**Hand-over after the customer visit: foldable mini quadcopter drone with a camera**

The customer is a toy maker that moulds its own plastics and buys in its electronics. They want a small camera quadcopter that a teenager carries in a jacket pocket, flies in the living room or a sheltered garden, and watches live on a phone. They plan 300,000 a year.

What they need:
- Folded, with the guards off: no more than 65 × 65 × 35 mm, to suit the gift box. The guards travel in the same size of box. Open, with guards on: no more than 135 mm square.
- Ready to fly: under 35 g.
- Six minutes' hover on a charge, at about 6 W from a 3.7 V supply.
- It holds its height with the sticks released. It pairs with their 2.4 GHz handset.
- The battery comes off for charging, so that a spare can fly meanwhile. Their charging lead has a keyed two-pole plug with 1.0 mm pins at 2.0 mm pitch.
- An on/off key and a light on top. Each retailer wants its own colour there, on the same black body.

What it must survive:
- 10 N from a finger, sideways at the rotor end of an arm, open or folded.
- 15 N upward on one landing point.
- 20 N pulling the battery down.
- A bump into a wall at 1 m/s with the guards on, without the blades being touched.

Brushed or not, motors in such toys wear out or fill with hair. Their repair desk wants to change one with hand tools and no glue.

Cost aim: 8 euros ex works with battery, without the handset.

Two limits in their factory: their moulds take at most two side slides, and assembly is by hand with seasonal staff, so pieces must find their own place without adjusting.

## Design

**1. Lifting 35 g for six minutes**

I budget 28 g. Adding up the pieces gives nearer 31 g, so I size the rotors for 31 g, or 7.8 g each.

The propellers are 46 mm across. For a given lift, ideal hover power falls as diameter grows, so a 36 mm propeller would need 46/36 = 1.28 times as much. At 3.7 V and its rated 0.5 mN·m, the motor turns the 46 mm propeller at 29,000 rpm, for an expected 13 g of lift. A larger blade of the same shape would load it past that torque at full throttle. Four rotors give 52 g, 1.7 times the weight. Hover takes about 0.5 × 7.8/13 = 0.3 mN·m each.

**2. Four arms that all fold the same way**

- *Rigid arms* lose at once. The rotor axes stand 29 mm from the middle in x and y, so the discs alone cover 2 × (29 + 23) = 104 mm against the 65 mm limit.
- *Mirrored pairs*, two pods folded to each flank, also lose. With pivots 36 mm apart and 15.5 mm arms, the pod axes would end 5.8 mm apart, and a pod is 8.3 mm wide.
- *All four anticlockwise by 122°* gives each pod one side of the body to itself. Folded, the craft measures 51 mm over the pods and about 58 mm over the turned blades.

Open, neighbouring axes are 58 mm apart, which leaves 12 mm between discs.

**3. Brushed motors, directly on the propellers**

The cost aim decides this. Brushless motors would last longer but need four three-phase controllers. Gears would add a gear pair and bearings at each corner. A bought 6 × 15 mm coreless motor with a 0.8 mm shaft is switched by one transistor, and its own bushes carry the propeller. Two motors of each hand balance the torques.

**4. A pivot that passes the wires and yields to a knock**

Each arm ends in a sleeve of 5.1 mm bore that turns on a journal of each shell with 0.1 mm play a side. The screw draws post and boss together inside the sleeve, so it cannot clamp the arm. Two 0.5 mm leads run under the beam, pass half round the post and rise through a 50° gap in the upper journal. A loop beside the board takes up the slack that folding sets free.

A steel spring and ball at each corner would mean eight loose parts for seasonal hands. Instead, four fingers moulded on the lower shell click into notches in the sleeves. I estimate a hold of 16 mN·m, or 1 N at the pod; a stalled rotor gives 1.2 mN·m. A harder knock in the folding direction folds the arm.

The beam is an inverted channel, 4.2 × 6.8 mm with 1.1 mm sides and a 1.0 mm top. At the lobe's edge, 10.3 mm from the rotor axis, 10 N sideways gives 103 N·mm × 2.1/38 mm⁴ = 6 MPa. A 15 N landing gives 155 N·mm × 3.7/73 mm⁴ = 8 MPa.

**5. Motors in from below**

Thrust pulls the can upward, so the pod closes over its front with a 1.1 mm ring. The can goes in from below, into a 5.95 mm seat that grips its 6.0 mm. A separate foot snaps in behind it, covers the leads and takes the landing. Nothing there is glued.

**6. Guards that come off**

One frame round all four rotors would be 119 mm wide and would not go in the box. Four separate guards are each about 37 × 50 mm. Each has a collar that snaps on the pod, two slim struts and a hoop outside the blade tips. The struts would strike the body as an arm folds, so the guards come off first.

**7. A battery that hangs from the belly**

A spare carried in a pocket needs a hard case, and once it has one, a door in the body is a piece too many. The pack, 24 × 30.6 × 9.5 mm, slides on from the rear. Four lugs hook over the belly's floor, a tongue clicks into its lid, and its keyed socket meets the board's plug, whose pins match the charging lead.

A 220 mAh cell holds 0.22 × 3.7 = 0.81 Wh; six minutes at 6 W take 0.6 Wh. With all rotors stalled the craft draws about 7.9 A, and the connector is rated 9 A.

**8. Board, camera and key under one roof**

The 26 × 24.6 mm flight board hangs from the upper shell on two pegs and two screws. It carries the lamp, an inertial sensor, and a barometer under foam for holding height. The bought WiFi board plugs in beneath it, and the camera's ribbon turns back into that. The two aerials lie on opposite sides of the flight board, with its copper planes between them. The power key is a tongue of the upper shell whose slots run down the rear wall, which gives it a longer spring. A separate top panel carries the retailer's colour.

**9. Moulds with two slides at most**

At 300,000 craft a year, and 1.2 million arms, every plastic piece is injection moulded. Shells, panel, arms, feet and battery case are ABS, for stiffness and a glued or snapped joint. Guards and propellers are PP, which bends in a strike. The lamp lens is grey-tinted PC. Shell and arm walls are mostly 1.0 to 1.4 mm, with draft of 0.5 to 1°. Most windows are formed by the two mould halves meeting on edges that lean 3°. Only the upper shell (one slide) and the arm (two) need side action.

**10. Assembly, upper shell lying upside down**

1. Glue in the top panel, lamp lens, foam and camera.
2. Screw in the flight board; plug in the WiFi board and ribbon.
3. Push each motor into its arm, thread its leads up through the sleeve and snap the foot on.
4. Set the arms on their posts and press in the four keyed plugs, all in view.
5. Close the lower shell with four screws.
6. Press on the propellers; push on the guards.
7. Solder the socket to the cell's board, cement the pack shut, slide it on and test a hover.

The three foam pads would be placed by eye, so each is stuck on through the window of a placing template, still to be drawn. The barometer's template has the flight board's outline and sits on that board's two pegs before the board does. The WiFi board's slips over the same pegs where they stand out through the flight board, and is notched for the battery plug. The cell's fits round the cell and its board.

**Changing a motor**

1. Take off battery, guard and propeller; undo four screws and lift off the lower shell.
2. Unplug the motor and lift its arm off the post, so that the plug can pass through the sleeve. Spread the pod's skirt, pull the foot and push the can out.

**11. Check against the brief**

- Folded size: met, about 58 × 58 × 30 mm against 65 × 65 × 35 mm, with the blades turned along the sides. Guards in the box: to be checked once they are stiffened; as drawn they fit, nested in two pairs with their collars side by side, about 64 × 62 × 27 mm.
- Open size: met, 119 mm against 135 mm.
- Mass: not shown yet. On paper it is 28 to 31 g before the guards are stiffened, which leaves them 4 g under the 35 g limit; their added weight has to be worked out, and the craft is to be weighed.
- Six minutes at 6 W: to be tested. It uses 74% of the cell, so a tired cell may fall short, and heavier guards will draw more. If the test falls short, the pack needs a larger cell, whose added weight comes out of the same 4 g.
- 3.7 V supply: met. Charging plug: met in pins and pitch; the fit of its key is to be tested.
- Height hold, handset link and live picture on the phone: to be tested.
- Retailer's colour: met by the top panel. Key: to be tested; its tongue must give 0.4 mm to click the switch, and the stress in its spring is yet to be calculated. Light: to be tested through the tinted lens.
- 10 N on an arm: to be tested. The beam is easy; I estimate 26 MPa in the sleeve at the open stop. The folded stop lacks the saddle that helps there, so it needs a sum of its own.
- 15 N landing: to be tested; 8 MPa in the beam. The sleeve, which the channel's mouth cuts into, has to be worked out too.
- 20 N on the battery: to be tested. The lugs see about 6 MPa in bending; the slotted belly is the doubt, and its bending must be calculated before release.
- Wall at 1 m/s: missed. I estimate that 2 N closes the 6 mm between the hoop's crest and the blade, which is a bump at about 0.6 m/s. That is the price of slim, light struts; the controller cuts a blocked rotor. At 1 m/s, 31 g brings 0.5 × 0.031 × 1² = 15.5 mJ, or 5.2 N at the end of those 6 mm, so 2.6 times the stiffness would still let the hoop reach the blade. Before release struts and hoop must become about four times as stiff and pass a bump test, at the cost of some weight and perhaps room in the box. Their sections, the collar's hold on the pod under the harder push, the detent's hold when the push is off-centre and the nesting in the box still have to be worked out; the model doesn't have the stiffer guards yet.
- Motor change without glue: met.
- Two slides: met.
- Assembly without adjusting: not shown until the templates for the three foam pads are drawn and tried. The moulded pieces and boards find their own place. Motors and propellers come in two hands that can be swapped. Lead colours and the hover test catch that.
- 8 euros: not costed; prices for bought parts, moulding and assembly must settle it before release. Brushed direct drive and moulded-in springs serve it.

The other weak spot is the detent finger, at an estimated 40 MPa at its root as it leaves a notch. ABS yields at about that stress, and the preload keeps the finger bent at rest, where it creeps. A longer finger or a shallower nose must bring the stress down, and then it needs a cycling test.

design.py (build123d, millimetres) builds the pieces and their assembly, and ends with product, the parts list, where each made piece names the folder of its shop programs. Its other words: bodies: what moves as one, the first standing still; joins: how the copies of a body hold; joints: a tree, each at 0 in the pose drawn; after: joints that move first; holds_by: the pair that keeps a setting, or hand, or load; lifted: off the floor for this move; stops: copies that meet at the end of a range; followers: pushed along until they touch; cables: drawn only; order: each copy with the way it comes from, and how far; show: about six seconds of the product at work; comes_out: pulls right out; limbs: a latch, tab or flap that bends as part of its piece; yearly: how many are made in a year; spec: the ratings, loads, sizes and flows of such a product; drives: what moves each axis; balances: it walks, flies, swims or balances. Part 1 of 2:

FILE: design.py
"""Palm-sized folding camera quadcopter: four arms on upright pivots, direct-drive rotors, slide-on battery."""

import functools
from math import acos, cos, degrees, radians, sin, sqrt, tan

from build123d import *


# Skeleton
PIVOT = 18  # arm pivots from the middle, in x and in y
ARM_LENGTH = 15.5  # pivot to rotor
FOLD = 122  # swing from open to folded, anticlockwise from above
HEIGHT = 30
ARMS = {"front right": -45, "rear right": 45, "rear left": 135, "front left": 225}  # heading of each open arm
HANDS = {"front right": 1, "rear right": -1, "rear left": 1, "front left": -1}  # 1: the rotor turns anticlockwise from above

# Moulding
WALL = 1.0
STOUT_WALL = 1.1  # of the arms, feet and battery, which take the knocks
DRAFT = 1
FINE_DRAFT = 0.5
SHUT_OFF = 3  # lean of a window's edge, along which the halves of the mould shut on each other
INSIDE_R, RIB_ROOT_R = WALL / 2, 0.3  # in the corners between walls, and at the roots of ribs
PLAY = 0.1  # on each side of a moulded running or glued fit
GRIP = 0.05  # on the diameter of a light press that only locates
LEAD_IN = 0.3

# Body
WAIST_X, WAIST_Y = 16.3, 14.3  # half width and half length between the lobes
LOBE_R = 5.2
SIDE_BLEND, END_BLEND = 5, 3.5  # from the waist into the lobes
BELLY_Z, SEAM_Z, CROWN_Z = 11.5, 15.8, 25
FLOOR_Z = BELLY_Z + WALL
BELLY_EDGE = 0.6
CROWN_R = 96
WAIST_BEVEL_Z, WAIST_BEVEL = 21, 20  # where the shoulder bevel starts, and its angle
LOBE_BEVEL_Z, LOBE_BEVEL = 19.2, 23
NOSE_W, NOSE_Y, NOSE_RISE, NOSE_EDGE = 15.8, -16.6, 0.8, 1.6
NOSE_TAPER_Y, SPINE_Y, SPINE_W = -13.9, -10, 9.6
BROW_Z, BROW_BEVEL, BROW_EDGE = 22.2, 45, 0.8  # the facet over the lens: where it starts, its angle and its blend
CHIN_R, CHIN_Z = 10, 12.4
LENS_Z, LENS_D, BEZEL_D, BEZEL_H = 17, 6.2, 8.2, 0.7
LAMP_Y, LAMP_D, LAMP_GROOVE, LAMP_SEAT_Z = -4.3, 4.6, 0.45, 23.5
TAIL_W, TAIL_Y, TAIL_RISE, TAIL_EDGE = 11.4, 16.3, 0.9, 1.1
KEY_Y, KEY_R, KEY_SLOT, KEY_OPENING = 12.7, 3.0, 0.6, 90  # power key: a tongue inside a C-shaped slot
KEY_MARK_R, KEY_MARK_W, KEY_MARK_DEEP = 2.2, 0.4, 0.2
KEY_STEM_D, KEY_LEG_T = 1.4, 0.9  # the leg at its foot
KEY_LEG_Z = 17  # the slot runs on over the edge and down the rear wall: a tongue that ended on top would yield before the switch clicks
CAP_IN, CAP_OUT, CAP_W, CAP_RISE = 2.4, 4.7, 5, 0.65  # raised cap over each pivot
CAP_HEEL_R, CAP_TIP_R = 2.1, 1.3
PANEL_W, PANEL_L, PANEL_T, PANEL_EDGE = 26, 25.4, 1, 0.6
PANEL_NOTCH_R, PANEL_REAR_R, PANEL_TIP_R, PANEL_HEEL_R = 6.2, 6.9, 3.3, 2.8
PEG_X, PEG_Y, PEG_D, PEG_END_Z = 11, 7.2, 1.4, 22.6

# Swivels
ARM_Z0, ARM_Z1, ARM_W = FLOOR_Z + PLAY, 19.4, 4.2
ROOT_R = 4
ROOT_BORE_R = 2.55  # the root is a sleeve that turns on a journal of each shell
CHANNEL_W, CHANNEL_MOUTH_Z, CHANNEL_ARCH = ARM_W - 2 * STOUT_WALL, 17.2, 0.7  # the sleeve is a closed ring above the channel's mouth
POST_D, POST_Z = 3, 14.1
BOSS_Z, JOURNAL_Z = 15.2, 17.9  # the leads wind round the post between the two journals
WIRE_GAP_AT, WIRE_GAP = 190, 50  # where they rise through the upper journal, and that gap's angle
SADDLE_TO = 335  # from the gap to here the upper journal runs the whole way down, and bears the open stop's load
SCREW_D, PILOT_D, CLEAR_D, HEAD_ROOM_D = 1.4, 1.1, 1.6, 3.2
SCREW_L, PILOT_SPARE, POST_CORE_Z = 5, 0.55, 21  # each post is cored up to the roof
PIVOT_SCREW_Z = POST_Z - WALL
FINGER_R, FINGER_W, FINGER_T, FINGER_TIP_T = 4.2, 3.2, 1.35, 0.95  # detent finger, tapered so that it bends evenly
FINGER_ROOT_Z = FLOOR_Z + INSIDE_R  # below this it is rounded into the floor
FINGER_TOP = ARM_Z1 + LEAD_IN
FINGER_SHIFT = 0.55  # toward the side wall, where the lobe's neck has room
WINDOW_PAST = INSIDE_R  # the window under its nose runs on past the finger's nearer edge
DETENT_DEEP, DETENT_Z, DETENT_W, DETENT_RAMP, DETENT_TIP_R = 0.45, 18.8, 1.4, 30, 0.5  # the nose, drawn unbent
DETENT_PRELOAD = 0.3  # the nose is drawn this far into one flank of its notch: it takes up the pivot's play and holds the arm on its stop
NOTCH_DEEP, NOTCH_FLOOR_W, NOTCH_FLARE, NOTCH_FLARE_H = 0.35, 0.55, 1.1, 2

# Motor pods and feet
MOTOR_D, MOTOR_L, MOTOR_Z = 6, 15, 23.3  # coreless motor 6 x 15; height of its front face
SHAFT_D, SHAFT_OUT, MOTOR_NOSE_D, MOTOR_RIM_D = 0.8, 4.5, 2.2, 5
POD_R, POD_Z0, POD_Z1 = 4.15, 6.2, MOTOR_Z + STOUT_WALL
POD_BORE_R, POD_SEAT_L = (MOTOR_D - GRIP) / 2, 2.8  # the parallel seat at the top of the drafted bore
POD_RIB_W, POD_RIB_Z = 0.6, 8.6  # four ribs carry the seat down the bore
POD_WINDOW_Z, POD_FINGER_W, POD_EYE_D = 20.1, 2.1, 3.6  # the fingers at their roots
POD_SLOT_W, POD_SLOT_Z = 1.5, 13.2
SILL_Z, SILL_R = 7, 3.9  # a sill across the foot of each side slot takes the foot's barbs
CLIP_R, CLIP_W, CLIP_Z0, CLIP_Z1 = 5.6, 4.8, 14.5, 19
CLIP_WINDOW_W, CLIP_WINDOW_Z, CLIP_GAP, CLIP_GAP_Z = 2.4, 17, 0.6, 18.1
CLIP_LEDGE, CLIP_LEDGE_H = 0.3, 0.7  # over the clip's window
FOOT_HEEL, FOOT_SOLE, FOOT_TOE = -5.5, -1.2, 3.4  # along the arm, from the rotor's axis
FOOT_HEEL_FRONT = -3.7  # the heel's two front edges, where they rise from the blade
FOOT_TOE_Z, FOOT_SOLE_R, FOOT_EDGE = 5.6, 3, 0.5
SPIGOT_TOP = MOTOR_Z - MOTOR_L - PLAY  # backs the can
FOOT_BARB_Z = SILL_Z + 0.2  # room over the sills, so that the barbs click in at any scatter of arm and foot
FOOT_BARB, FOOT_TONGUE_H = 0.35, 1.5  # the tongue clocks the heel in the beam's channel

# Propellers
PROP_R, BLADE_Z, BLADE_CAMBER = 23, 27.6, 0.04
BLADE_T = 0.7  # the least wall that PP fills
BLADE = [(1, 2.6, 36), (4, 4.1, 30), (8, 5.9, 23), (12, 6.8, 18), (16, 6.6, 14), (19, 5.9, 12), (21, 4.7, 11), (22.4, 2.9, 10), (PROP_R, 1.2, 10)]  # radius, chord, pitch angle
HUB_R, HUB_Z0, HUB_DOME, NECK_R, NECK_Z = 1.9, 26.2, 1.5, 1.5, 24.6
HUB_BORE_D, HUB_VENT_D = SHAFT_D - 0.04, 0.5  # the shaft's end stops on the step between them

# Guards
COLLAR_Z0, COLLAR_Z1, COLLAR_R, FLANGE_R, FLANGE_T = 7.2, 12.3, 5.1, 5.5, 0.9
COLLAR_RIB_R, COLLAR_RIB_W, HORN_Z = 5.8, 1.3, 14
PIP_OUT, PIP_L, PIP_LAND, PIP_RAMP = 0.5, 1.6, 0.2, 0.3  # on each flank of the beam; the horns' barbs snap over them
GAP_HALF = ARM_W / 2 + PIP_OUT + PLAY / 2
COLLAR_KEY_R, KEY_POINT, KEY_POINT_H, SLOT_FLARE = 3.5, 0.45, 0.9, 0.4  # the key is pointed, and its slot's mouth flared
STRUT_ANGLE, STRUT_W, STRUT_T, STRUT_EDGE = 40, 1.8, 1.7, 0.45
STRUT_ROOT_Z, KNEE_R, KNEE_Z, KNEE_BEND = 11.4, 21.8, 14.3, 4
GUSSET_R, GUSSET_Z = 9, 8.6
HOOP_R, HOOP_TIP_R, HOOP_JOIN_R = 30.4, 28.4, 28.5  # the hoop's middle line at its crest and tips, and where the struts join it
HOOP_PAD_R, HOOP_PAD_W, HOOP_PAD_BLEND = HOOP_JOIN_R - 1.2, 2.2, 0.5
HOOP_Z, HOOP_T, HOOP_ANGLE = 26.4, 1.3, 58
HOOP_W, HOOP_TIP_W = 2.9, 1.4
GUARD_PULL = 29  # until the whole guard is below the feet

# Battery
CASE_W, CASE_L, CASE_Z0, CASE_Z1 = 24, 30.6, 1.9, BELLY_Z - PLAY
CASE_Y = CASE_L / 2 - WAIST_Y  # its front is flush with the body's
CASE_CORNER, CASE_EDGE = 1.2, 0.4
CASE_INSIDE_CORNER = 0.7
LABEL_W, LABEL_L, LABEL_DEEP = 20, 6.6, 0.1  # sunk panel in the underside
CASE_FLOOR_Z = CASE_Z0 + LABEL_DEEP + STOUT_WALL
LID_T, LID_REST, LID_SKIRT = 1.2, 0.5, 1  # the lid, the ribs under its corners, and its skirt under each row of lugs
LID_Z = CASE_Z1 - LID_T
SKIRT_Z = LID_Z - LID_SKIRT
VENT_W, VENT_L, VENT_X, VENT_YS, VENT_MID_Y = 1.6, 3.4, 5.3, (6.4, 11.4), 9
ARROW_YS, ARROW_W, ARROW_HEAD_W = (7.8, 11.4, 14.4), 4.4, 6  # sunk thumb arrow: tail, neck and point
LUG_X, LUG_W = 10, 1.2
LUGS = [(-11, 7.5), (2, 4.4)]  # front end and length; the front pair guides the battery alone for the first half of its way
LUG_TOE = 1.1  # reaches inward over the belly
LUG_Z, LUG_T = FLOOR_Z + PLAY, 1.2
RAMP_L, RAMP_H = 1.2, 0.55  # under each toe, and on the floor's edge that it meets
TRACK_Z = LUG_Z + LUG_T + 2 * PLAY  # a hood over each track keeps the leads from the lugs
BATTERY_SLIDE = 32  # until it is clear of the tail
CATCH_ROOT_Y, CATCH_L, CATCH_W, CATCH_SLOT = -7.3, 9.8, 10, 0.8  # tongue in the belly
CATCH_R, CATCH_DEEP, CATCH_NOSE_W = 1.6, 0.7, 4
CATCH_Y = CATCH_ROOT_Y + CATCH_L - CATCH_R
CELL_T, CELL_W, CELL_L, CELL_BOARD_L, CELL_BOARD_T, CELL_Y = 6, 20, 22, 5.2, 3.6, -12.4  # pouch cell 602025; the board lies on the last 3 mm of its length, the sealed terrace
CELL_TAB, CELL_TAB_PITCH = (3, 3, 0.15), 12  # its two poles, welded to the board
CELL_PAD = (18, CELL_L, 0.5)  # shields the pouch under the lid's windows; 0.6 above it stays free for swelling
PIN_PITCH, PIN_D, PIN_Z, PIN_OUT = 2, 1, 12.9, 3  # two-pole connector with 1.0 contacts at 2.0 pitch
TONGUE_W, TONGUE_T, TONGUE_Z = 1.2, 0.7, 14  # its key, which stands out further than the pins
SOCKET_L, SOCKET_W, SOCKET_TOP = 4.2, 5.6, 14.7
SOCKET_Z = CASE_FLOOR_Z + (CELL_T + CELL_BOARD_T) / 2  # it is soldered on the cell's board
SOCKET_Y = CASE_Y + CASE_L / 2 - STOUT_WALL - PLAY - SOCKET_L / 2  # the case's rear wall backs it
PLUG_L, PLUG_W, PLUG_Z, PLUG_LEG_Y = 3.5, 5.2, 12, 7.7
PLUG_Y = SOCKET_Y - SOCKET_L / 2 - 3 * PLAY - PLUG_L / 2  # the lugs stop the battery before the socket meets the plug's body

# Electronics
BOARD_W, BOARD_L, BOARD_T, BOARD_Z, BOARD_CORNER = 26, 24.6, 0.8, 18, 2
BOARD_TOP = BOARD_Z + BOARD_T
BOARD_NOTCH_W, BOARD_NOTCH = 9.6, 2  # round the camera and its ribs
MOUNT_X, MOUNT_Y, MOUNT_D = 6, 8.7, 3
BOARD_SCREWS = [(MOUNT_X, MOUNT_Y), (-MOUNT_X, -MOUNT_Y)]
BOARD_PEG_Y, BOARD_PEG_D, BOARD_PEG_BOSS_D, BOARD_PEG_Z = 8, 1.4, 2.4, 15.2  # the front peg also leads the WiFi board to its socket
BOARD_PEGS = [(MOUNT_X, -BOARD_PEG_Y), (-MOUNT_X, BOARD_PEG_Y)]
PLUG_HOLE_D, AERIAL_HOLE_D = 1.2, 0.6
HEADER_X, HEADER_Y = 10.4, 9.2  # a motor socket at each corner of the board's open face
HEADER_W, HEADER_L, HEADER_H, HEADER_MOUTH, HEADER_PITCH = 4.2, 4.5, 1.55, 2.52, 1.2  # Molex Pico-EZmate 78171-0002; the leads leave at its mouth
HOUSING_W, HOUSING_L, HOUSING_H, HOUSING_KEY = 3.2, 3.8, 1.3, 0.5  # its plug 78172-0002, pressed in square to the board
HOUSING_FRONT = HEADER_MOUTH - (HEADER_L - HOUSING_L) / 2
AERIAL_PAD, AERIAL_Z, AERIAL_Y, AERIAL_END_X, AERIAL_CLIP_X = (11.8, -5.2), 21.6, 6, -3, -1.5  # control aerial, over the board
WIFI_AERIAL_PAD, WIFI_AERIAL_X, WIFI_AERIAL_END_Y = (-3.5, -6.5), -13, 11.5  # video aerial, low in the other flank
SWITCH_Y, SWITCH_W, SWITCH_L, SWITCH_H, SWITCH_TOP, SWITCH_BUTTON_D, SWITCH_TRAVEL = 10.4, 4.2, 2.8, 1.4, 1.9, 1.6, 0.2
KEY_GAP = 0.2  # the tolerances of stem and switch together
BAROMETER, BAROMETER_SIZE = (6.4, 3.2), (2, 2.5, 0.95)
FOAM_D, FOAM_T = 4, 3  # free size; the barometer squeezes it by 28%
FOAM_SEAT_Z = BOARD_TOP + PLAY + FOAM_T
CAMERA_SHOULDER_D, CAMERA_HOLDER, CAMERA_HOLDER_Y, CAMERA_BACK_Y = 7, 7, -13.1, -10.9
CAMERA_RIB_Z, CAMERA_RIB_T = SEAM_Z, 0.95  # two ribs flank the square holder, and a cross rib levels its top
GLASS_D, GLASS_BULGE = 5.2, 0.6
STACK_AT, STACK_W, STACK_L, STACK_H = (-4.6, -4.6), 4.6, 2.9, 1.5  # Hirose DF40 board-to-board pair, 10 ways
STACK_PLUG = (3.5, 1.9, 0.9)
WIFI_W, WIFI_L, WIFI_T, WIFI_Y = 16, 13, 0.8, -3  # plugs in under the flight board, its ribbon socket toward the belly
WIFI_Z = BOARD_Z - STACK_H - WIFI_T
WIFI_TAPE, WIFI_TAPE_Y = (6, 4, 2), 0.5  # free size; the belly's rests squeeze it by 25%
WIFI_REST_Y = 5.2
RIBBON_SOCKET, RIBBON_SOCKET_Y, RIBBON_Z, RIBBON_TURN_Y = (9, 3, 1.1), 0, 13.8, 4.2  # the ribbon runs past its socket and turns back into it
RIB_X, RIB_W = 7.55, 1.1  # stiffen the belly beside the battery's tracks
BULKHEAD_Y, BULKHEAD_Z = 12.1, 17.4  # one bridges each lug's notch in the rear wall, and carries the floor on which the battery hangs
LIP_H = 1.2  # ribs that locate the shells
LEAD_D, LEAD_BEND = 0.5, 1.6  # 30 AWG
LEAD_Z, LEAD_OVER_Z, LOOP_X, LOOP_Y = 16.2, 20.3, 14.3, 3.9  # the leads in the beam, over the detent, and in their loop beside the board

ON_BASE = (Align.CENTER, Align.CENTER, Align.MIN)
FROM_AXIS = (Align.MIN, Align.CENTER, Align.MIN)
TALL = 40  # for cuts that run right through


def lean(height, angle=DRAFT):
    return height * tan(radians(angle))


def polar(r, angle):
    return r * cos(radians(angle)), r * sin(radians(angle))


def pivot_place(heading):
    """An arm's frame: the origin under its pivot, x along the open arm."""
    return Location((*polar(PIVOT * sqrt(2), heading), 0), (0, 0, heading))


PIVOTS = [pivot_place(heading) for heading in ARMS.values()]
LENS_PLANE = Plane(origin=(0, NOSE_Y, LENS_Z), x_dir=(1, 0, 0), z_dir=(0, -1, 0))


def sector(start, end):
    """Corners of a wedge about the origin, from one angle to another."""
    return [(0, 0), *(polar(2 * ROOT_R, angle) for angle in (start, (start + end) / 2, end))]


def level(z):
    return Plane.XY.offset(z)


def top_edges(shape):
    return max(shape.faces(), key=lambda face: face.center().Z).edges()


def body_plan(z, waist_in, lobe_in):
    """The body's outline at a height, set in at the waist and at the lobes."""
    x, y, r = WAIST_X - waist_in, WAIST_Y - waist_in, LOBE_R - lobe_in
    side_r, end_r = SIDE_BLEND + waist_in, END_BLEND + waist_in
    lobe = Vector(PIVOT, PIVOT)
    side = Vector(x + side_r, PIVOT - sqrt((r + side_r) ** 2 - (x + side_r - PIVOT) ** 2))
    end = Vector(PIVOT - sqrt((r + end_r) ** 2 - (y + end_r - PIVOT) ** 2), y + end_r)
    side_touch, end_touch = (lobe + (centre - lobe).normalized() * r for centre in (side, end))
    with BuildSketch(level(z)) as plan:
        with BuildLine():
            RadiusArc((x, side.Y), side_touch, side_r)
            ThreePointArc(side_touch, lobe + Vector(*polar(r, 45)), end_touch)
            RadiusArc(end_touch, (end.X, y), end_r)
            mirror(about=Plane.YZ)
            Line((end.X, y), (-end.X, y))
            mirror(about=Plane.XZ)
            Line((x, side.Y), (x, -side.Y))
            Line((-x, side.Y), (-x, -side.Y))
        make_face()
    return plan.sketch


def drafted_plan(z, wall):
    inset = wall + lean(abs(z - SEAM_Z))
    return body_plan(z, inset, inset)


@functools.cache
def crown(rise):
    """All that lies under the body's spherical top, raised by rise."""
    with BuildPart() as ball:
        with Locations((0, 0, CROWN_Z - CROWN_R)):
            Sphere(CROWN_R + rise, rotation=(90, 0, -90))
    return ball.part


def hull(wall):
    """The upper body: drafted sides, a bevelled shoulder and the crown. With a wall, the room inside it."""
    low, high = SEAM_Z, CROWN_Z + 0.2 - wall
    with BuildPart() as body:
        loft([drafted_plan(z, wall) for z in (low, high)], ruled=True)
        loft([body_plan(z, wall + lean(z - WAIST_BEVEL_Z, WAIST_BEVEL), wall + lean(z - LOBE_BEVEL_Z, LOBE_BEVEL)) for z in (low, high)], ruled=True, mode=Mode.INTERSECT)
        add(crown(-wall), mode=Mode.INTERSECT)
        if wall:
            fillet(top_edges(body), INSIDE_R)
    return body.part


def nose_plan(z, wall):
    with BuildSketch(level(z)) as plan:
        with BuildLine():
            flank = [(NOSE_W / 2, NOSE_Y), (NOSE_W / 2, NOSE_TAPER_Y), (SPINE_W / 2, SPINE_Y), (SPINE_W / 2, LAMP_Y)]
            Polyline(*[(-x, y) for x, y in reversed(flank)], *flank)
            ThreePointArc((SPINE_W / 2, LAMP_Y), (0, LAMP_Y + SPINE_W / 2), (-SPINE_W / 2, LAMP_Y))
        make_face()
        fillet([v for v in plan.vertices() if v.Y < LAMP_Y - 1], NOSE_EDGE + 0.3)
        if wall:
            offset(amount=-wall)
    return plan.sketch


def nose(wall):
    """The camera nose and the spine that runs back from it."""
    with BuildPart() as block:
        loft([nose_plan(z, wall + lean(z - SEAM_Z, FINE_DRAFT)) for z in (SEAM_Z, HEIGHT)], ruled=True)
        add(crown(NOSE_RISE - wall), mode=Mode.INTERSECT)
        fillet(top_edges(block), NOSE_EDGE - wall)
        brow = Plane(origin=(0, NOSE_Y, BROW_Z), z_dir=(0, -cos(radians(BROW_BEVEL)), sin(radians(BROW_BEVEL))))
        split(bisect_by=brow.offset(-wall), keep=Keep.BOTTOM)
        if not wall:
            fillet(block.faces().filter_by(brow).edges(), BROW_EDGE)
    return block.part


def tail_plan(z, side_in, rear_in):
    """The tail's outline at a height, set in at the sides and at the rear."""
    r = TAIL_W / 2 - side_in
    with BuildSketch(level(z)) as plan:
        with BuildLine():
            Polyline((r, KEY_Y), (r, TAIL_Y - rear_in), (-r, TAIL_Y - rear_in), (-r, KEY_Y))
            ThreePointArc((-r, KEY_Y), (0, KEY_Y - r), (r, KEY_Y))
        make_face()
        fillet(plan.vertices().group_by(Axis.Y)[-1], max(TAIL_EDGE + 0.3 - side_in, INSIDE_R + 2 * PLAY))
    return plan.sketch


def tail():
    """The raised pad of the power key, which overhangs the rear."""
    with BuildPart() as block:
        extrude(tail_plan(SEAM_Z, 0, 0), amount=HEIGHT - SEAM_Z, taper=FINE_DRAFT)
        add(crown(TAIL_RISE), mode=Mode.INTERSECT)
        fillet(top_edges(block), TAIL_EDGE)
    return block.part


def tail_room():
    """Inside the pad. The rear wall's inner face leans from the foot of the key's leg, where its two slots end."""
    foot, leg = lean(KEY_LEG_Z - SEAM_Z), HEIGHT - KEY_LEG_Z
    rows = ((SEAM_Z, 0, 0), (KEY_LEG_Z, foot, foot), (HEIGHT, foot + lean(leg, FINE_DRAFT), foot + lean(leg, SHUT_OFF)))
    with BuildPart() as room:
        loft([tail_plan(z, WALL + side, KEY_LEG_T + rear) for z, side, rear in rows], ruled=True)
        add(crown(TAIL_RISE - WALL), mode=Mode.INTERSECT)
        fillet(top_edges(room), INSIDE_R)
    return room.part


def pivot_cap():
    with BuildPart() as cap:
        with BuildSketch(level(ARM_Z1 + PLAY)) as plan:
            with Locations((PIVOT * sqrt(2) - CAP_IN, 0)):
                Rectangle(CAP_IN + CAP_OUT, CAP_W, align=(Align.MIN, Align.CENTER))
            fillet(plan.vertices().group_by(Axis.X)[0], CAP_HEEL_R)
            fillet(plan.vertices().group_by(Axis.X)[-1], CAP_TIP_R)
        extrude(amount=CROWN_Z - ARM_Z1)
        add(crown(CAP_RISE), mode=Mode.INTERSECT)
        fillet(top_edges(cap), CAP_RISE - 0.2)
    return cap.part


def swing_room():
    """What an arm's beam sweeps, in the arm's frame. Its two flanks are the open and the folded stop; they lean from the seam, so that the beam bears next to floor and roof."""
    reach, flank, top = ARM_LENGTH - POD_R, Vector(*polar(ARM_W / 2, FOLD + 90)), ARM_Z1 + PLAY
    with BuildPart() as room:
        for z in (FLOOR_Z, SEAM_Z, top):
            with BuildSketch(level(z)):
                Polygon((0, -ARM_W / 2), (reach, -ARM_W / 2), polar(reach, FOLD / 2), flank + Vector(*polar(reach, FOLD)), flank, align=None)
                if z == SEAM_Z:
                    offset(amount=lean(top - SEAM_Z, SHUT_OFF), kind=Kind.INTERSECTION)
        loft(ruled=True)
    return room.part


def arc_slot(z, r, width, start, sweep, centre=(0, 0)):
    with BuildSketch(level(z)) as slot:
        with BuildLine():
            arc = CenterArc(centre, r, start, sweep)
        SlotArc(arc, width)
    return slot.sketch


@functools.cache
def upper_skin():
    """The outside of the upper shell, as one solid."""
    with BuildPart() as skin:
        add(hull(0))
        add(nose(0))
        add(tail())
        with PolarLocations(0, 4, 45):
            add(pivot_cap())
        # power mark on the key
        mark_z = CROWN_Z + TAIL_RISE - 3
        with BuildPart(mode=Mode.SUBTRACT):
            extrude(arc_slot(mark_z, KEY_MARK_R, KEY_MARK_W, 135, 270, (0, KEY_Y)), amount=4)
            with BuildSketch(level(mark_z)):
                with Locations((0, KEY_Y + KEY_MARK_R * 0.6)):
                    SlotOverall(KEY_MARK_R * 1.2, KEY_MARK_W, rotation=90)
            extrude(amount=4)
            add(crown(TAIL_RISE - KEY_MARK_DEEP), mode=Mode.SUBTRACT)
        # groove round the lamp
        with Locations((0, LAMP_Y, CROWN_Z + NOSE_RISE - 0.5)):
            Cylinder(LAMP_D / 2 + LAMP_GROOVE, 2, align=ON_BASE, mode=Mode.SUBTRACT)
    return skin.part


def camera_ribs():
    """Hang from the nose's roof; the camera's square holder slides in between them and under the cross rib."""
    top, flank = LENS_Z + CAMERA_HOLDER / 2, CAMERA_HOLDER / 2 + GRIP / 2
    low = flank + lean(top - CAMERA_RIB_Z, FINE_DRAFT)
    with BuildPart() as ribs:
        with BuildSketch(Plane.XZ.offset(-CAMERA_BACK_Y)):
            Polygon((low + LEAD_IN, CAMERA_RIB_Z), (low + CAMERA_RIB_T, CAMERA_RIB_Z), (low + CAMERA_RIB_T + lean(HEIGHT - CAMERA_RIB_Z, FINE_DRAFT), HEIGHT),
                    (flank - lean(HEIGHT - top, FINE_DRAFT), HEIGHT), (low, CAMERA_RIB_Z + 2 * LEAD_IN), align=None)
        extrude(amount=CAMERA_BACK_Y - NOSE_Y)
        with BuildSketch(level(top)):
            with Locations((0, CAMERA_HOLDER_Y + CAMERA_RIB_T / 2)):
                Rectangle(CAMERA_HOLDER + CAMERA_RIB_T, CAMERA_RIB_T)
        extrude(amount=HEIGHT - top, taper=-FINE_DRAFT)
        with BuildSketch(level(CAMERA_RIB_Z)):
            Polygon((0, CAMERA_BACK_Y - 2 * LEAD_IN - flank), (flank + WALL / 2, CAMERA_BACK_Y - PLAY), (NOSE_W, CAMERA_BACK_Y - PLAY), (NOSE_W, 0), (0, 0), align=None)
        extrude(amount=HEIGHT - CAMERA_RIB_Z, taper=FINE_DRAFT, mode=Mode.SUBTRACT)
        mirror(about=Plane.YZ)
    return ribs.part


def ceiling_bosses():
    """All that hangs from the upper shell's roof."""
    with BuildPart() as bosses:
        with BuildSketch(level(BOARD_TOP)):
            with Locations(*BOARD_SCREWS):
                Circle(MOUNT_D / 2)
            with Locations(*BOARD_PEGS):
                Circle(BOARD_PEG_BOSS_D / 2)
        with BuildSketch(level(LAMP_SEAT_Z)):
            with Locations((0, LAMP_Y)):
                Circle(LAMP_D / 2 + WALL - 0.2)
        extrude(amount=HEIGHT - BOARD_TOP, taper=-FINE_DRAFT)
        with Locations(*[(x, y, BOARD_PEG_Z) for x, y in BOARD_PEGS]):
            Cone(BOARD_PEG_D / 2 - 0.4, BOARD_PEG_D / 2 - 1.3 * PLAY, 0.5, align=ON_BASE)
        with Locations(*[(x, y, BOARD_PEG_Z + 0.5) for x, y in BOARD_PEGS]):
            Cone(BOARD_PEG_D / 2 - 1.3 * PLAY, BOARD_PEG_D / 2 - PLAY, BOARD_TOP - BOARD_PEG_Z - 0.5, align=ON_BASE)
        with Locations((*BAROMETER, FOAM_SEAT_Z)):
            Box(FOAM_D - 1, WALL, 4, align=ON_BASE)
            Box(WALL, FOAM_D, 4, align=ON_BASE)
        with Locations((0, SWITCH_Y + 0.1, BOARD_TOP + SWITCH_TOP + KEY_GAP)):
            Cone(KEY_STEM_D / 2 - 0.1, KEY_STEM_D / 2, 6, align=ON_BASE)
        # a V takes the aerial's free end as the board comes up
        with BuildPart():
            with BuildSketch(level(AERIAL_Z - 2 * LEAD_D)):
                with Locations((AERIAL_CLIP_X, AERIAL_Y)):
                    Rectangle(WALL, 3.4 * WALL)
            extrude(amount=HEIGHT - AERIAL_Z, taper=-FINE_DRAFT)
            with BuildSketch(Plane.YZ.offset(AERIAL_CLIP_X)):
                with Locations((AERIAL_Y, AERIAL_Z + LEAD_D / 2)):
                    Trapezoid(2 * WALL, 2.5 * LEAD_D, 60, align=(Align.CENTER, Align.MAX))
            extrude(amount=WALL, both=True, mode=Mode.SUBTRACT)
        add(camera_ribs())
    return bosses.part


def root_bore(z):
    """Radius of the drafted bore in an arm's root."""
    return ROOT_BORE_R + lean(ARM_Z1 - z, FINE_DRAFT)


def pivot_post():
    """In the arm's frame: the screw post, which reaches down into the lower shell, with the upper journal and its saddle."""
    gap_from, gap_to, r = WIRE_GAP_AT - WIRE_GAP / 2, WIRE_GAP_AT + WIRE_GAP / 2, ROOT_BORE_R - PLAY
    with BuildPart() as post:
        for z, (start, end), mode in ((JOURNAL_Z, (gap_from, gap_to), Mode.SUBTRACT), (BOSS_Z + PLAY, (gap_to + 1, SADDLE_TO), Mode.INTERSECT)):
            with BuildPart() as land:
                with Locations((0, 0, z)):
                    Cone(r - lean(ARM_Z1 - z, FINE_DRAFT), r + lean(CROWN_Z - ARM_Z1, FINE_DRAFT), CROWN_Z - z, align=ON_BASE)
                chamfer(land.edges().sort_by(Axis.Z)[0], LEAD_IN)
                with BuildSketch(level(z)):
                    Polygon(*sector(start, end), align=None)
                extrude(amount=CROWN_Z - z, taper=FINE_DRAFT if mode == Mode.SUBTRACT else -FINE_DRAFT, mode=mode)
        with Locations((0, 0, POST_Z)):
            Cone(POST_D / 2, POST_D / 2 + lean(CROWN_Z - POST_Z, FINE_DRAFT), CROWN_Z - POST_Z, align=ON_BASE)
        chamfer(post.edges().sort_by(Axis.Z)[0], LEAD_IN)
    return post.part


def chin_plan(y):
    """The round underside of the nose, seen from the front."""
    with BuildSketch(Plane.XZ.offset(-y)) as plan:
        with Locations((0, CHIN_Z + CHIN_R)):
            Circle(CHIN_R)
        with Locations((0, SEAM_Z)):
            Rectangle(TALL, TALL, align=(Align.CENTER, Align.MIN), mode=Mode.SUBTRACT)
    return plan.sketch


def key_slots():
    """The slot round the power key, and the two that free a strip of the rear wall as its spring."""
    x, y = polar(KEY_R + KEY_SLOT / 2, 90 - KEY_OPENING / 2)
    with BuildPart() as slots:
        with BuildSketch(level(KEY_LEG_Z)):
            with Locations((x, KEY_Y + y), (-x, KEY_Y + y)):
                Rectangle(KEY_SLOT - PLAY, KEY_R, align=(Align.CENTER, Align.MIN))
        extrude(amount=HEIGHT - KEY_LEG_Z, taper=-FINE_DRAFT)
        extrude(arc_slot(CROWN_Z - 2.5, KEY_R + KEY_SLOT / 2, KEY_SLOT, 90 + KEY_OPENING / 2, 360 - KEY_OPENING, (0, KEY_Y)), amount=5)
    return slots.part


def make_upper_shell():
    with BuildPart() as shell:
        add(upper_skin())
        with BuildPart(mode=Mode.SUBTRACT):
            add(hull(WALL))
            add(nose(WALL))
            add(tail_room())
            with Locations(*PIVOTS):
                add(swing_room())
            add(ceiling_bosses(), mode=Mode.SUBTRACT)
        with BuildPart():
            with Locations(*PIVOTS):
                add(pivot_post())
            add(crown(-WALL / 2), mode=Mode.INTERSECT)
        # chin plate, bezel and lens opening
        with BuildPart():
            extrude(chin_plan(NOSE_Y + WALL), amount=WALL)
            extrude(nose_plan(CHIN_Z - 1, 0), amount=TALL, mode=Mode.INTERSECT)
        with Locations(LENS_PLANE.offset(-0.2)):
            Cone(BEZEL_D / 2, BEZEL_D / 2 - 0.6, BEZEL_H + 0.2, align=ON_BASE)
        with Locations(LENS_PLANE):
            Cylinder(LENS_D / 2, 3 * WALL, mode=Mode.SUBTRACT)
        add(key_slots(), mode=Mode.SUBTRACT)
        # seats of the lamp lens and the panel's pegs
        with Locations((0, LAMP_Y, LAMP_SEAT_Z)):
            Cylinder(LAMP_D / 2, 5, align=ON_BASE, mode=Mode.SUBTRACT)
        with Locations(level(PEG_END_Z - 0.5)), GridLocations(2 * PEG_X, 2 * PEG_Y, 2, 2):
            Cylinder(PEG_D / 2 + PLAY, 5, align=ON_BASE, mode=Mode.SUBTRACT)
        # drafted pilot holes
        for z, places, end in ((POST_Z, PIVOTS, POST_CORE_Z), (BOARD_TOP, BOARD_SCREWS, BOARD_Z + SCREW_L + PILOT_SPARE)):
            with BuildSketch(level(z)):
                with Locations(*places):
                    Circle(PILOT_D / 2 + lean((SCREW_L - WALL) / 2, FINE_DRAFT))
            extrude(amount=end - z, taper=FINE_DRAFT, mode=Mode.SUBTRACT)
    return shell.part


def panel_plan(z):
    with BuildSketch(level(z)) as plan:
        Rectangle(PANEL_W, PANEL_L)
        with Locations((0, LAMP_Y - PANEL_L / 2)):
            SlotCenterToCenter(PANEL_L, 2 * PANEL_NOTCH_R, rotation=90, mode=Mode.SUBTRACT)
        with Locations((0, KEY_Y)):
            Circle(PANEL_REAR_R, mode=Mode.SUBTRACT)
        fillet(plan.vertices().group_by(Axis.Y)[0], PANEL_TIP_R)
        fillet(plan.vertices().group_by(Axis.Y)[-1], PANEL_HEEL_R)
    return plan.sketch


def make_top_panel():
    with BuildPart() as panel:
        extrude(panel_plan(PEG_END_Z - 1), amount=HEIGHT - PEG_END_Z)
        add(crown(PANEL_T), mode=Mode.INTERSECT)
        fillet(top_edges(panel), PANEL_EDGE)
        with BuildPart(mode=Mode.SUBTRACT) as underside:
            add(crown(0))
            with Locations(level(PEG_END_Z)), GridLocations(2 * PEG_X, 2 * PEG_Y, 2, 2):
                Cylinder(PEG_D / 2, 5, align=ON_BASE, mode=Mode.SUBTRACT)
        chamfer(panel.edges().group_by(Axis.Z)[0], LEAD_IN)
    return panel.part


def make_lamp_lens():
    top = CROWN_Z + NOSE_RISE - 0.05 - LAMP_SEAT_Z
    with BuildPart() as lens:
        Cylinder(LAMP_D / 2 - PLAY, top, align=ON_BASE)
        fillet(top_edges(lens), LEAD_IN)
        with Locations((0, 0, -WALL)):
            Cylinder(LAMP_D / 2 + 0.6, WALL, align=ON_BASE)
            Cone(LAMP_D / 2 - PLAY - WALL, LAMP_D / 2 - PLAY - WALL - lean(top), top, align=ON_BASE, mode=Mode.SUBTRACT)
    return lens.part


def tub(wall):
    """The lower body with its tail. With a wall, the room inside it."""
    with BuildPart() as body:
        loft([drafted_plan(z, wall) for z in (BELLY_Z + wall, SEAM_Z)], ruled=True)
        if not wall:
            fillet(body.faces().sort_by(Axis.Z)[0].edges(), BELLY_EDGE)
        extrude(tail_plan(SEAM_Z, wall, wall), amount=BELLY_Z + wall - SEAM_Z, taper=FINE_DRAFT)
        if wall:
            fillet(body.faces().sort_by(Axis.Z)[0].edges(), INSIDE_R)
    return body.part


@functools.cache
def lower_skin():
    """The outside of the lower shell, as one solid."""
    with BuildPart() as skin:
        add(tub(0))
        extrude(chin_plan(-WAIST_Y + WALL / 2), amount=-WAIST_Y + WALL / 2 - (NOSE_Y + WALL + PLAY))
    return skin.part


DETENT_TOP_R = ROOT_R - lean(ARM_Z1 - ARM_Z0, FINE_DRAFT)  # the root's radius where the nose rides on it
DETENT_POINT = DETENT_TOP_R - DETENT_DEEP - DETENT_TIP_R * (1 / cos(radians(DETENT_RAMP)) - 1)  # where the nose's flanks would meet


def notch_plan(z, angle, side, flare=0):
    """A notch in the root at an angle, in the arm's frame. The nose presses on the flank at this side; the other flank stands clear."""
    floor, out = DETENT_TOP_R - NOTCH_DEEP, ROOT_R + PLAY
    near, far = ((r - DETENT_POINT - DETENT_PRELOAD) / tan(radians(DETENT_RAMP)) for r in (floor, out))
    with BuildSketch(level(z).rotated((0, 0, angle))) as notch:
        Polygon((floor, side * (near + flare)), (out, side * (far + flare)), (out, -side * (far + NOTCH_FLOOR_W)), (floor, -side * (near + NOTCH_FLOOR_W)), align=None)
    return notch.sketch


def finger_shift(heading):
    return -FINGER_SHIFT * sin(radians(2 * heading))


def detent_finger(heading):
    """Stands behind the arm's root, in the arm's frame; its nose lies in the root's notch."""
    draft, tip = lean(FINGER_TOP - FLOOR_Z, FINE_DRAFT), DETENT_TOP_R - DETENT_DEEP
    shoulder, back = DETENT_POINT + lean(DETENT_W / 2, DETENT_RAMP), FINGER_R + FINGER_TIP_T / 2
    with BuildPart() as finger:
        for z, inset, thickness in ((FLOOR_Z, 0, FINGER_T), (FINGER_TOP, draft, FINGER_TIP_T)):
            with BuildSketch(level(z)):
                with Locations((-FINGER_R - inset, finger_shift(heading))):
                    Rectangle(thickness, FINGER_W - 2 * inset, align=(Align.MAX, Align.CENTER))
        loft(ruled=True)
        # its root is rounded into a patch of the floor
        with Locations((-FINGER_R - FINGER_T / 2, finger_shift(heading), FLOOR_Z)):
            Box(FINGER_T + 2 * (INSIDE_R + PLAY), FINGER_W + 2 * (INSIDE_R + PLAY), WALL / 4, align=(Align.CENTER, Align.CENTER, Align.MAX))
        fillet(finger.faces().filter_by(Axis.Z).sort_by(Axis.Z)[1].inner_wires().edges(), INSIDE_R)
        with BuildPart():
            with BuildSketch(level(DETENT_Z)) as wedge:
                Polygon((-DETENT_POINT, 0), (-shoulder, DETENT_W / 2), (-back, DETENT_W / 2), (-back, -DETENT_W / 2), (-shoulder, -DETENT_W / 2), align=None)
                fillet(wedge.vertices().sort_by(Axis.X)[-1], DETENT_TIP_R)
            extrude(amount=FINGER_TOP - DETENT_Z)
            split(bisect_by=Plane(origin=(-tip, 0, ARM_Z1), z_dir=(1, 0, 1.5)), keep=Keep.BOTTOM)  # lead-in
    return finger.part


def detent_window(top, past=0):
    """Under the finger's nose, for the tapered steel that forms it. past: how much further it reaches to one side."""
    with BuildPart() as window:
        for z in (BELLY_Z, top):
            more = lean(DETENT_Z - z, SHUT_OFF)
            with BuildSketch(level(z)):
                with Locations((-FINGER_R, past / 2)):
                    Rectangle(FINGER_R - DETENT_POINT + more, DETENT_W + abs(past) + 2 * more, align=(Align.MIN, Align.CENTER))
        loft(ruled=True)
    return window.part


def floor_window(heading):
    """The detent's window in the floor. It runs to the end of the finger's rounded root, and so leaves no notch at the corner that is stretched most."""
    return detent_window(FINGER_ROOT_Z, WINDOW_PAST * sin(radians(2 * heading)))


GATE_Y = BULKHEAD_Y - PLAY  # where the floor ends under the lugs' toes
TRACK_IN, TRACK_OUT = LUG_X - LUG_W / 2 - PLAY, LUG_X + LUG_W / 2 + PLAY
HOOD_IN, HOOD_OUT, HOOD_TOP = TRACK_IN + lean(TRACK_Z - FLOOR_Z, SHUT_OFF), TRACK_OUT + WALL, TRACK_Z + WALL


def belly_rib(inner, outer, front, roots):
    """A pair of ribs from front to the rear wall, rounded into the floor at the flanks listed in roots."""
    with BuildPart() as ribs:
        with BuildSketch(Plane.XZ.offset(-front)) as section:
            with Locations(((inner + outer) / 2, FLOOR_Z)):
                Rectangle(outer - inner, HOOD_TOP - FLOOR_Z, align=(Align.CENTER, Align.MIN))
                Rectangle(outer - inner + 2 * WALL, WALL, align=(Align.CENTER, Align.MAX))
            fillet([section.vertices().sort_by_distance((x, FLOOR_Z))[0] for x in roots], RIB_ROOT_R)
        extrude(amount=front - WAIST_Y)
        mirror(about=Plane.YZ)
    return ribs.part


def battery_ways():
    """The two tracks of the battery's lugs, and the notches in the rear wall through which lugs and socket come in."""
    from_front = (Align.CENTER, Align.MIN, Align.MIN)
    with BuildPart() as ways:
        with BuildSketch(Plane.XZ.offset(-LUGS[0][0])) as track:
            Polygon((TRACK_IN, BELLY_Z), (TRACK_OUT, BELLY_Z), (TRACK_OUT, TRACK_Z), (HOOD_IN, TRACK_Z), (TRACK_IN, FLOOR_Z), align=None)
            fillet(track.vertices().sort_by_distance((TRACK_OUT, TRACK_Z))[0], RIB_ROOT_R)
        extrude(amount=LUGS[0][0] - WAIST_Y)
        with Locations((LUG_X - LUG_TOE / 2, GATE_Y, BELLY_Z)):
            Box(LUG_W + LUG_TOE + 2 * PLAY, TAIL_Y - GATE_Y, TRACK_Z - BELLY_Z, align=from_front)
        mirror(about=Plane.YZ)
        with BuildSketch(level(SOCKET_TOP + 2 * PLAY)):
            with Locations((0, TAIL_Y - WALL - INSIDE_R - PLAY)):
                Rectangle(SOCKET_W + 4 * PLAY, 3 * WALL, align=(Align.CENTER, Align.MIN))
        extrude(amount=BELLY_Z - SOCKET_TOP - 2 * PLAY, taper=-SHUT_OFF)
    return ways.part

def make_lower_shell():
    flanks = (RIB_X - RIB_W / 2, RIB_X + RIB_W / 2)
    with BuildPart() as shell:
        add(lower_skin())
        with BuildPart(mode=Mode.SUBTRACT):
            add(tub(WALL))
            # hoods over the tracks, and the belly's ribs beside them
            add(belly_rib(HOOD_IN, HOOD_OUT, LUGS[0][0] - WALL, [HOOD_OUT]), mode=Mode.SUBTRACT)
            add(belly_rib(*flanks, -WAIST_Y, flanks), mode=Mode.SUBTRACT)
        with BuildPart():
            with BuildSketch(Plane.YZ.offset(TAIL_W / 2)):
                wall_y = WAIST_Y - WALL
                Polygon((BULKHEAD_Y, FLOOR_Z), (wall_y + 3 * PLAY, FLOOR_Z), (wall_y + 2 * PLAY, SEAM_Z), (wall_y - PLAY, SEAM_Z), (wall_y - 2 * PLAY, BULKHEAD_Z),
                        (BULKHEAD_Y + lean(BULKHEAD_Z - FLOOR_Z, FINE_DRAFT), BULKHEAD_Z), align=None)
            extrude(amount=HOOD_OUT - PLAY - TAIL_W / 2)
            mirror(about=Plane.YZ)
        with Locations(*PIVOTS):
            add(swing_room(), mode=Mode.SUBTRACT)
        # pivot bosses: the arm turns on the outside, the post sits in the top, the screw's head in the bottom
        with BuildPart() as bosses:
            with Locations(*[place * Pos(Z=FLOOR_Z) for place in PIVOTS]):
                Cone(root_bore(FLOOR_Z) - PLAY, root_bore(BOSS_Z) - PLAY, BOSS_Z - FLOOR_Z, align=ON_BASE)
            chamfer(bosses.edges().group_by(Axis.Z)[-1], LEAD_IN)
        with Locations(*[place * Pos(Z=POST_Z) for place in PIVOTS]):
            Cylinder(POST_D / 2 + PLAY, BOSS_Z - POST_Z, align=ON_BASE, mode=Mode.SUBTRACT)
            Cylinder(CLEAR_D / 2, TALL, mode=Mode.SUBTRACT)
        with Locations(*[place * Pos(Z=BELLY_Z) for place in PIVOTS]):
            Cylinder(HEAD_ROOM_D / 2, PIVOT_SCREW_Z - BELLY_Z, align=ON_BASE, mode=Mode.SUBTRACT)
        for heading in ARMS.values():
            with Locations(pivot_place(heading)):
                add(detent_finger(heading))
                add(floor_window(heading), mode=Mode.SUBTRACT)
        # ribs that locate the shells
        with BuildSketch(level(FLOOR_Z)):
            with GridLocations(2 * (WAIST_X - WALL - 0.3), 0, 2, 1):
                Rectangle(1.6, WALL)
        extrude(amount=SEAM_Z - FLOOR_Z)
        with BuildSketch(level(SEAM_Z)):
            with GridLocations(2 * (WAIST_X - 1.5 * WALL - PLAY), 0, 2, 1):
                Rectangle(WALL, WALL)
        extrude(amount=LIP_H, taper=5)
        # rests of the WiFi board, and the back of the battery plug
        with BuildSketch(level(HOOD_TOP)):
            with Locations((0, WIFI_Y)), GridLocations(2 * RIB_X, 2 * WIFI_REST_Y, 2, 2):
                Rectangle(RIB_W, RIB_W)
        extrude(amount=WIFI_Z - HOOD_TOP)
        with BuildSketch(level(FLOOR_Z)):
            with Locations((0, PLUG_Y - PLUG_L / 2 - PLAY - STOUT_WALL / 2)):
                Rectangle(PLUG_W, STOUT_WALL)
        extrude(amount=BOSS_Z - FLOOR_Z, taper=FINE_DRAFT)
        # cradle for the camera's barrel
        with Locations(LENS_PLANE):
            Cylinder(CAMERA_SHOULDER_D / 2 + PLAY, 2 * (CAMERA_HOLDER_Y - NOSE_Y), mode=Mode.SUBTRACT)
        # the battery's tracks with a ramp for each toe, the way for its socket, and the slot round the catch
        add(battery_ways(), mode=Mode.SUBTRACT)
        for side in (-1, 1):
            with BuildSketch(Plane.YZ.offset(side * TRACK_IN)):
                Polygon((GATE_Y - RAMP_L, FLOOR_Z), (GATE_Y, FLOOR_Z - RAMP_H), (GATE_Y, FLOOR_Z), align=None)
            extrude(amount=LUG_TOE, dir=(-side, 0, 0), mode=Mode.SUBTRACT)
        with BuildSketch(level(BELLY_Z)):
            with Locations((0, PLUG_Y - PLUG_L / 2 - PLAY)):
                Rectangle(SOCKET_W + 4 * PLAY, TAIL_Y, align=(Align.CENTER, Align.MIN))
            with Locations((0, CATCH_ROOT_Y)):
                Rectangle(CATCH_W + 2 * CATCH_SLOT, CATCH_L + CATCH_SLOT, align=(Align.CENTER, Align.MIN))
                Rectangle(CATCH_W, CATCH_L, align=(Align.CENTER, Align.MIN), mode=Mode.SUBTRACT)
        extrude(amount=WALL, mode=Mode.SUBTRACT)
        with BuildSketch(Plane.YZ):
            with Locations((CATCH_Y, CASE_Z1 - CATCH_DEEP + CATCH_R)):
                Circle(CATCH_R)
            split(bisect_by=Plane.XZ.offset(-BELLY_Z - PLAY))
        extrude(amount=CATCH_NOSE_W / 2, both=True)
    return shell.part


def clip_plan(z):
    """The empty clip on the pod's outer side, in the arm's frame."""
    with BuildSketch(level(z)) as plan:
        with Locations((ARM_LENGTH, 0)):
            Circle(CLIP_R)
            Rectangle(TALL, CLIP_W, align=(Align.MIN, Align.CENTER), mode=Mode.INTERSECT)
    return plan.sketch


def clip_window():
    """Under the clip's ledge; it widens down to the beam's lower edge."""
    with BuildPart() as window:
        with BuildSketch(level(CLIP_WINDOW_Z)):
            with Locations((ARM_LENGTH, 0)):
                Rectangle(CLIP_R + CLIP_LEDGE, CLIP_WINDOW_W, align=(Align.MIN, Align.CENTER))
        extrude(amount=ARM_Z0 - CLIP_WINDOW_Z, taper=-SHUT_OFF)
    return window.part


@functools.cache
def arm_skin():
    """The outside of an arm: root, beam and motor pod."""
    with BuildPart() as skin:
        with Locations((0, 0, ARM_Z0)):
            Cone(ROOT_R, DETENT_TOP_R, ARM_Z1 - ARM_Z0, align=ON_BASE)
        # the root's edges clear the lobe's rounded inside corners
        chamfer(skin.edges().sort_by(Axis.Z)[0], LEAD_IN)
        chamfer(skin.edges().sort_by(Axis.Z)[-1], PLAY)
        with BuildSketch(level(ARM_Z0)):
            Rectangle(ARM_LENGTH, ARM_W, align=(Align.MIN, Align.CENTER))
        extrude(amount=ARM_Z1 - ARM_Z0, taper=FINE_DRAFT)
        with BuildPart() as pod:
            with Locations((ARM_LENGTH, 0, ARM_Z0)):
                Cone(POD_R, POD_R - lean(POD_Z1 - ARM_Z0, FINE_DRAFT), POD_Z1 - ARM_Z0, align=ON_BASE)
            fillet(top_edges(pod), 0.6)
            with Locations((ARM_LENGTH, 0, POD_Z0)):
                Cone(POD_R - lean(ARM_Z0 - POD_Z0, FINE_DRAFT), POD_R, ARM_Z0 - POD_Z0, align=ON_BASE)
            # four windows leave four fingers and a ring over the motor
            with BuildSketch(level(POD_WINDOW_Z)):
                with Locations((ARM_LENGTH, 0)):
                    Circle(CLIP_R)
                    Circle(POD_BORE_R, mode=Mode.SUBTRACT)
                    Rectangle(TALL, POD_FINGER_W, mode=Mode.SUBTRACT)
                    Rectangle(POD_FINGER_W, TALL, mode=Mode.SUBTRACT)
            extrude(amount=POD_Z1 - POD_WINDOW_Z + 1, taper=-SHUT_OFF, mode=Mode.SUBTRACT)
        with BuildPart():
            extrude(clip_plan(CLIP_Z0), amount=CLIP_Z1 - CLIP_Z0, taper=FINE_DRAFT)
            with Locations((ARM_LENGTH, 0, CLIP_WINDOW_Z)):
                Box(CLIP_R + CLIP_LEDGE, CLIP_WINDOW_W, CLIP_LEDGE_H, align=FROM_AXIS)
            with Locations((ARM_LENGTH, 0, CLIP_GAP_Z)):
                Cylinder(POD_R + CLIP_GAP - PLAY, TALL, align=ON_BASE, mode=Mode.SUBTRACT)
            add(clip_window(), mode=Mode.SUBTRACT)
        # detent notches: the open one runs down the root, so that the nose slides in
        for angle, side, z, draft in ((180, -1, ARM_Z0 + NOTCH_FLARE_H, FINE_DRAFT), (180 - FOLD, 1, DETENT_Z - 3 * PLAY, 0)):
            extrude(notch_plan(z, angle, side), amount=ARM_Z1 - z, dir=(0, 0, 1), taper=-draft, mode=Mode.SUBTRACT)
        # pips that hold the guard
        with BuildSketch(Plane.YZ.offset(ARM_LENGTH - FLANGE_R + LEAD_IN)):
            flank = [(ARM_W / 2 + PIP_OUT, ARM_Z0), (ARM_W / 2 + PIP_OUT, ARM_Z0 + PIP_LAND), (ARM_W / 2 - PLAY / 2, ARM_Z0 + PIP_LAND + PIP_RAMP)]
            Polygon(*flank, *[(-y, z) for y, z in reversed(flank)], align=None)
        extrude(amount=PIP_L + LEAD_IN)
    return skin.part


def pod_bore(z):
    """Radius of the pod's drafted bore."""
    return POD_BORE_R + lean(MOTOR_Z - POD_SEAT_L - z, FINE_DRAFT)


def side_slots():
    """The skirt's two side slots, in the arm's frame; each is shallow at its foot, where the sill crosses it."""
    with BuildPart() as slots:
        with Locations((ARM_LENGTH, 0, POD_Z0)):
            Box(POD_SLOT_W, 2 * CLIP_R, POD_SLOT_Z - POD_Z0, align=ON_BASE)
            Box(POD_SLOT_W, 2 * SILL_R, SILL_Z - POD_Z0, align=ON_BASE, mode=Mode.SUBTRACT)
    return slots.part


def pod_rib():
    back = POD_BORE_R + LEAD_IN
    with BuildPart() as rib:
        with BuildSketch(Plane.XZ):
            Polygon((back, POD_RIB_Z), (POD_BORE_R, POD_RIB_Z + WALL), (POD_BORE_R, POD_WINDOW_Z), (back, POD_WINDOW_Z), align=None)
        extrude(amount=POD_RIB_W / 2, both=True)
    return rib.part


def make_arm():
    with BuildPart() as arm:
        add(arm_skin())
        # the root's bore, with a lead-in for the upper journal
        with BuildSketch(Plane.XZ):
            Polygon((0, ARM_Z0), (root_bore(ARM_Z0), ARM_Z0), (root_bore(ARM_Z1 - 2 * PLAY), ARM_Z1 - 2 * PLAY), (ROOT_BORE_R + 2 * PLAY, ARM_Z1), (0, ARM_Z1), align=None)
        revolve(axis=Axis.Z, mode=Mode.SUBTRACT)
        # wire channel, and its arched mouth in the root
        for start, top in ((ROOT_R, ARM_Z1 - WALL), (0, CHANNEL_MOUTH_Z)):
            with BuildSketch(Plane.YZ.offset(start).shift_origin((start, 0, ARM_Z0))) as channel:
                Trapezoid(CHANNEL_W, top - ARM_Z0, 90 - FINE_DRAFT, align=(Align.CENTER, Align.MIN))
                fillet(channel.vertices().group_by(Axis.Y)[-1], CHANNEL_ARCH)
            extrude(amount=ARM_LENGTH - start, mode=Mode.SUBTRACT)
        # the open notch flares at its mouth: as the lower shell goes on, the nose turns the arm to its stop
        loft([notch_plan(ARM_Z0, 180, -1, NOTCH_FLARE), notch_plan(ARM_Z0 + NOTCH_FLARE_H, 180, -1)], ruled=True, mode=Mode.SUBTRACT)
        # motor seat, with a lead-in below and the shaft's eye above
        with BuildSketch(Plane.XZ.shift_origin((ARM_LENGTH, 0, 0))):
            Polygon((0, POD_Z0), (pod_bore(POD_Z0) + LEAD_IN, POD_Z0), (pod_bore(POD_Z0 + LEAD_IN), POD_Z0 + LEAD_IN), (POD_BORE_R, MOTOR_Z - POD_SEAT_L), (POD_BORE_R, MOTOR_Z),
                    (POD_EYE_D / 2, MOTOR_Z), (POD_EYE_D / 2, POD_Z1), (0, POD_Z1), align=None)
        revolve(axis=Axis((ARM_LENGTH, 0, 0), (0, 0, 1)), mode=Mode.SUBTRACT)
        with Locations((ARM_LENGTH, 0)), PolarLocations(0, 4, 45):
            add(pod_rib())
        # slots in the skirt: two for the foot's barbs, a flared one for the guard's key, and a wide one for the leads
        add(side_slots(), mode=Mode.SUBTRACT)
        with BuildSketch(Plane.YZ.offset(ARM_LENGTH)):
            flank = [(POD_SLOT_W / 2 + SLOT_FLARE, POD_Z0), (POD_SLOT_W / 2, POD_Z0 + 2 * SLOT_FLARE), (POD_SLOT_W / 2 - lean(POD_SLOT_Z - POD_Z0, FINE_DRAFT), POD_SLOT_Z)]
            Polygon(*flank, *[(-y, z) for y, z in reversed(flank)], align=None)
        extrude(amount=CLIP_R, mode=Mode.SUBTRACT)
        with BuildSketch(level(ARM_Z0)):
            with Locations((ARM_LENGTH, 0)):
                Rectangle(CLIP_R, CHANNEL_W, align=(Align.MAX, Align.CENTER))
        extrude(amount=POD_Z0 - ARM_Z0, taper=-FINE_DRAFT, mode=Mode.SUBTRACT)
    return arm.part


def fin(wall):
    """The foot's blade, about the rotor's axis. With a wall, the room for the leads inside it."""
    with BuildPart() as blade:
        with BuildSketch(Plane.XZ) as side:
            Polygon((FOOT_HEEL + lean(ARM_Z0), 0), (FOOT_SOLE, 0), (FOOT_TOE, FOOT_TOE_Z), (FOOT_TOE, TALL), (FOOT_HEEL - lean(TALL - ARM_Z0), TALL), align=None)
            if wall:
                offset(amount=-wall, kind=Kind.INTERSECTION)
            fillet(side.vertices().group_by(Axis.Y)[0].sort_by(Axis.X)[-1], FOOT_SOLE_R - wall)
            if not wall:
                fillet(side.vertices().group_by(Axis.Y)[0].sort_by(Axis.X)[0], 2 * FOOT_EDGE)
        extrude(amount=ARM_W, both=True)
        with BuildSketch(level(ARM_Z0)):
            Rectangle(TALL, ARM_W - 2 * wall)
        extrude(amount=-ARM_Z0 - 1, taper=FINE_DRAFT, mode=Mode.INTERSECT)
        if not wall:
            fillet([edge for edge in blade.edges() if abs(edge.center().Y) > 1 and edge.center().Z < ARM_Z0 - 1 and edge.center().X < FOOT_TOE - PLAY], FOOT_EDGE)
    return blade.part


def skirt_room():
    """All that lies over the blade and before the heel, whose front edges lean."""
    with BuildPart() as room:
        with Locations((0, 0, POD_Z0)):
            Cone(POD_R - lean(ARM_Z0 - POD_Z0, FINE_DRAFT) + PLAY, POD_R + PLAY, ARM_Z0 - POD_Z0, align=ON_BASE)
        with BuildSketch(Plane.XZ):
            Polygon((FOOT_HEEL_FRONT, POD_Z0), (TALL, POD_Z0), (TALL, ARM_Z0), (FOOT_HEEL_FRONT - lean(ARM_Z0 - POD_Z0, SHUT_OFF), ARM_Z0), align=None)
        extrude(amount=TALL, both=True)
    return room.part


def foot_barbs():
    bore = pod_bore(SILL_Z)
    with BuildPart() as barbs:
        with BuildSketch(Plane.YZ):
            flank = [(bore + FOOT_BARB, FOOT_BARB_Z), (bore + FOOT_BARB, FOOT_BARB_Z + PLAY), (bore - LEAD_IN - PLAY, SPIGOT_TOP)]
            Polygon(*flank, *[(-y, z) for y, z in reversed(flank)], align=None)
        extrude(amount=POD_SLOT_W / 2 - PLAY, both=True)
    return barbs.part


def make_foot():
    with BuildPart() as foot:
        add(fin(0))
        # the heel rises beside the pod's skirt
        add(skirt_room(), mode=Mode.SUBTRACT)
        # the spigot stands in the skirt, and its two barbs snap over the sills
        r = pod_bore(SPIGOT_TOP) - PLAY / 2
        with BuildSketch(Plane.XZ):
            Polygon((0, POD_Z0), (r, POD_Z0), (r, SPIGOT_TOP - LEAD_IN), (r - LEAD_IN, SPIGOT_TOP), (0, SPIGOT_TOP), align=None)
        revolve(axis=Axis.Z)
        add(foot_barbs())
        with BuildPart() as tongue:
            with Locations((FOOT_HEEL, 0, ARM_Z0)):
                Box(WALL, CHANNEL_W - PLAY, FOOT_TONGUE_H, align=FROM_AXIS)
            chamfer(top_edges(tongue), LEAD_IN)
        with BuildPart(mode=Mode.SUBTRACT):
            add(fin(STOUT_WALL))
            split(bisect_by=Plane.YZ.offset(MOTOR_D / 2 - 1.3 * WALL), keep=Keep.BOTTOM)
    return foot.part


def blade_section(r, chord, pitch, hand):
    """A cambered section of the blade that points along x."""
    half = (chord - BLADE_T) / 2
    with BuildSketch(Plane(origin=(r, 0, BLADE_Z), x_dir=(0, cos(radians(pitch)), hand * sin(radians(pitch))), z_dir=(1, 0, 0))) as section:
        with BuildLine():
            arc = ThreePointArc((-half, 0), (0, 2 * half * BLADE_CAMBER), (half, 0))
        SlotArc(arc, BLADE_T)
    return section.sketch
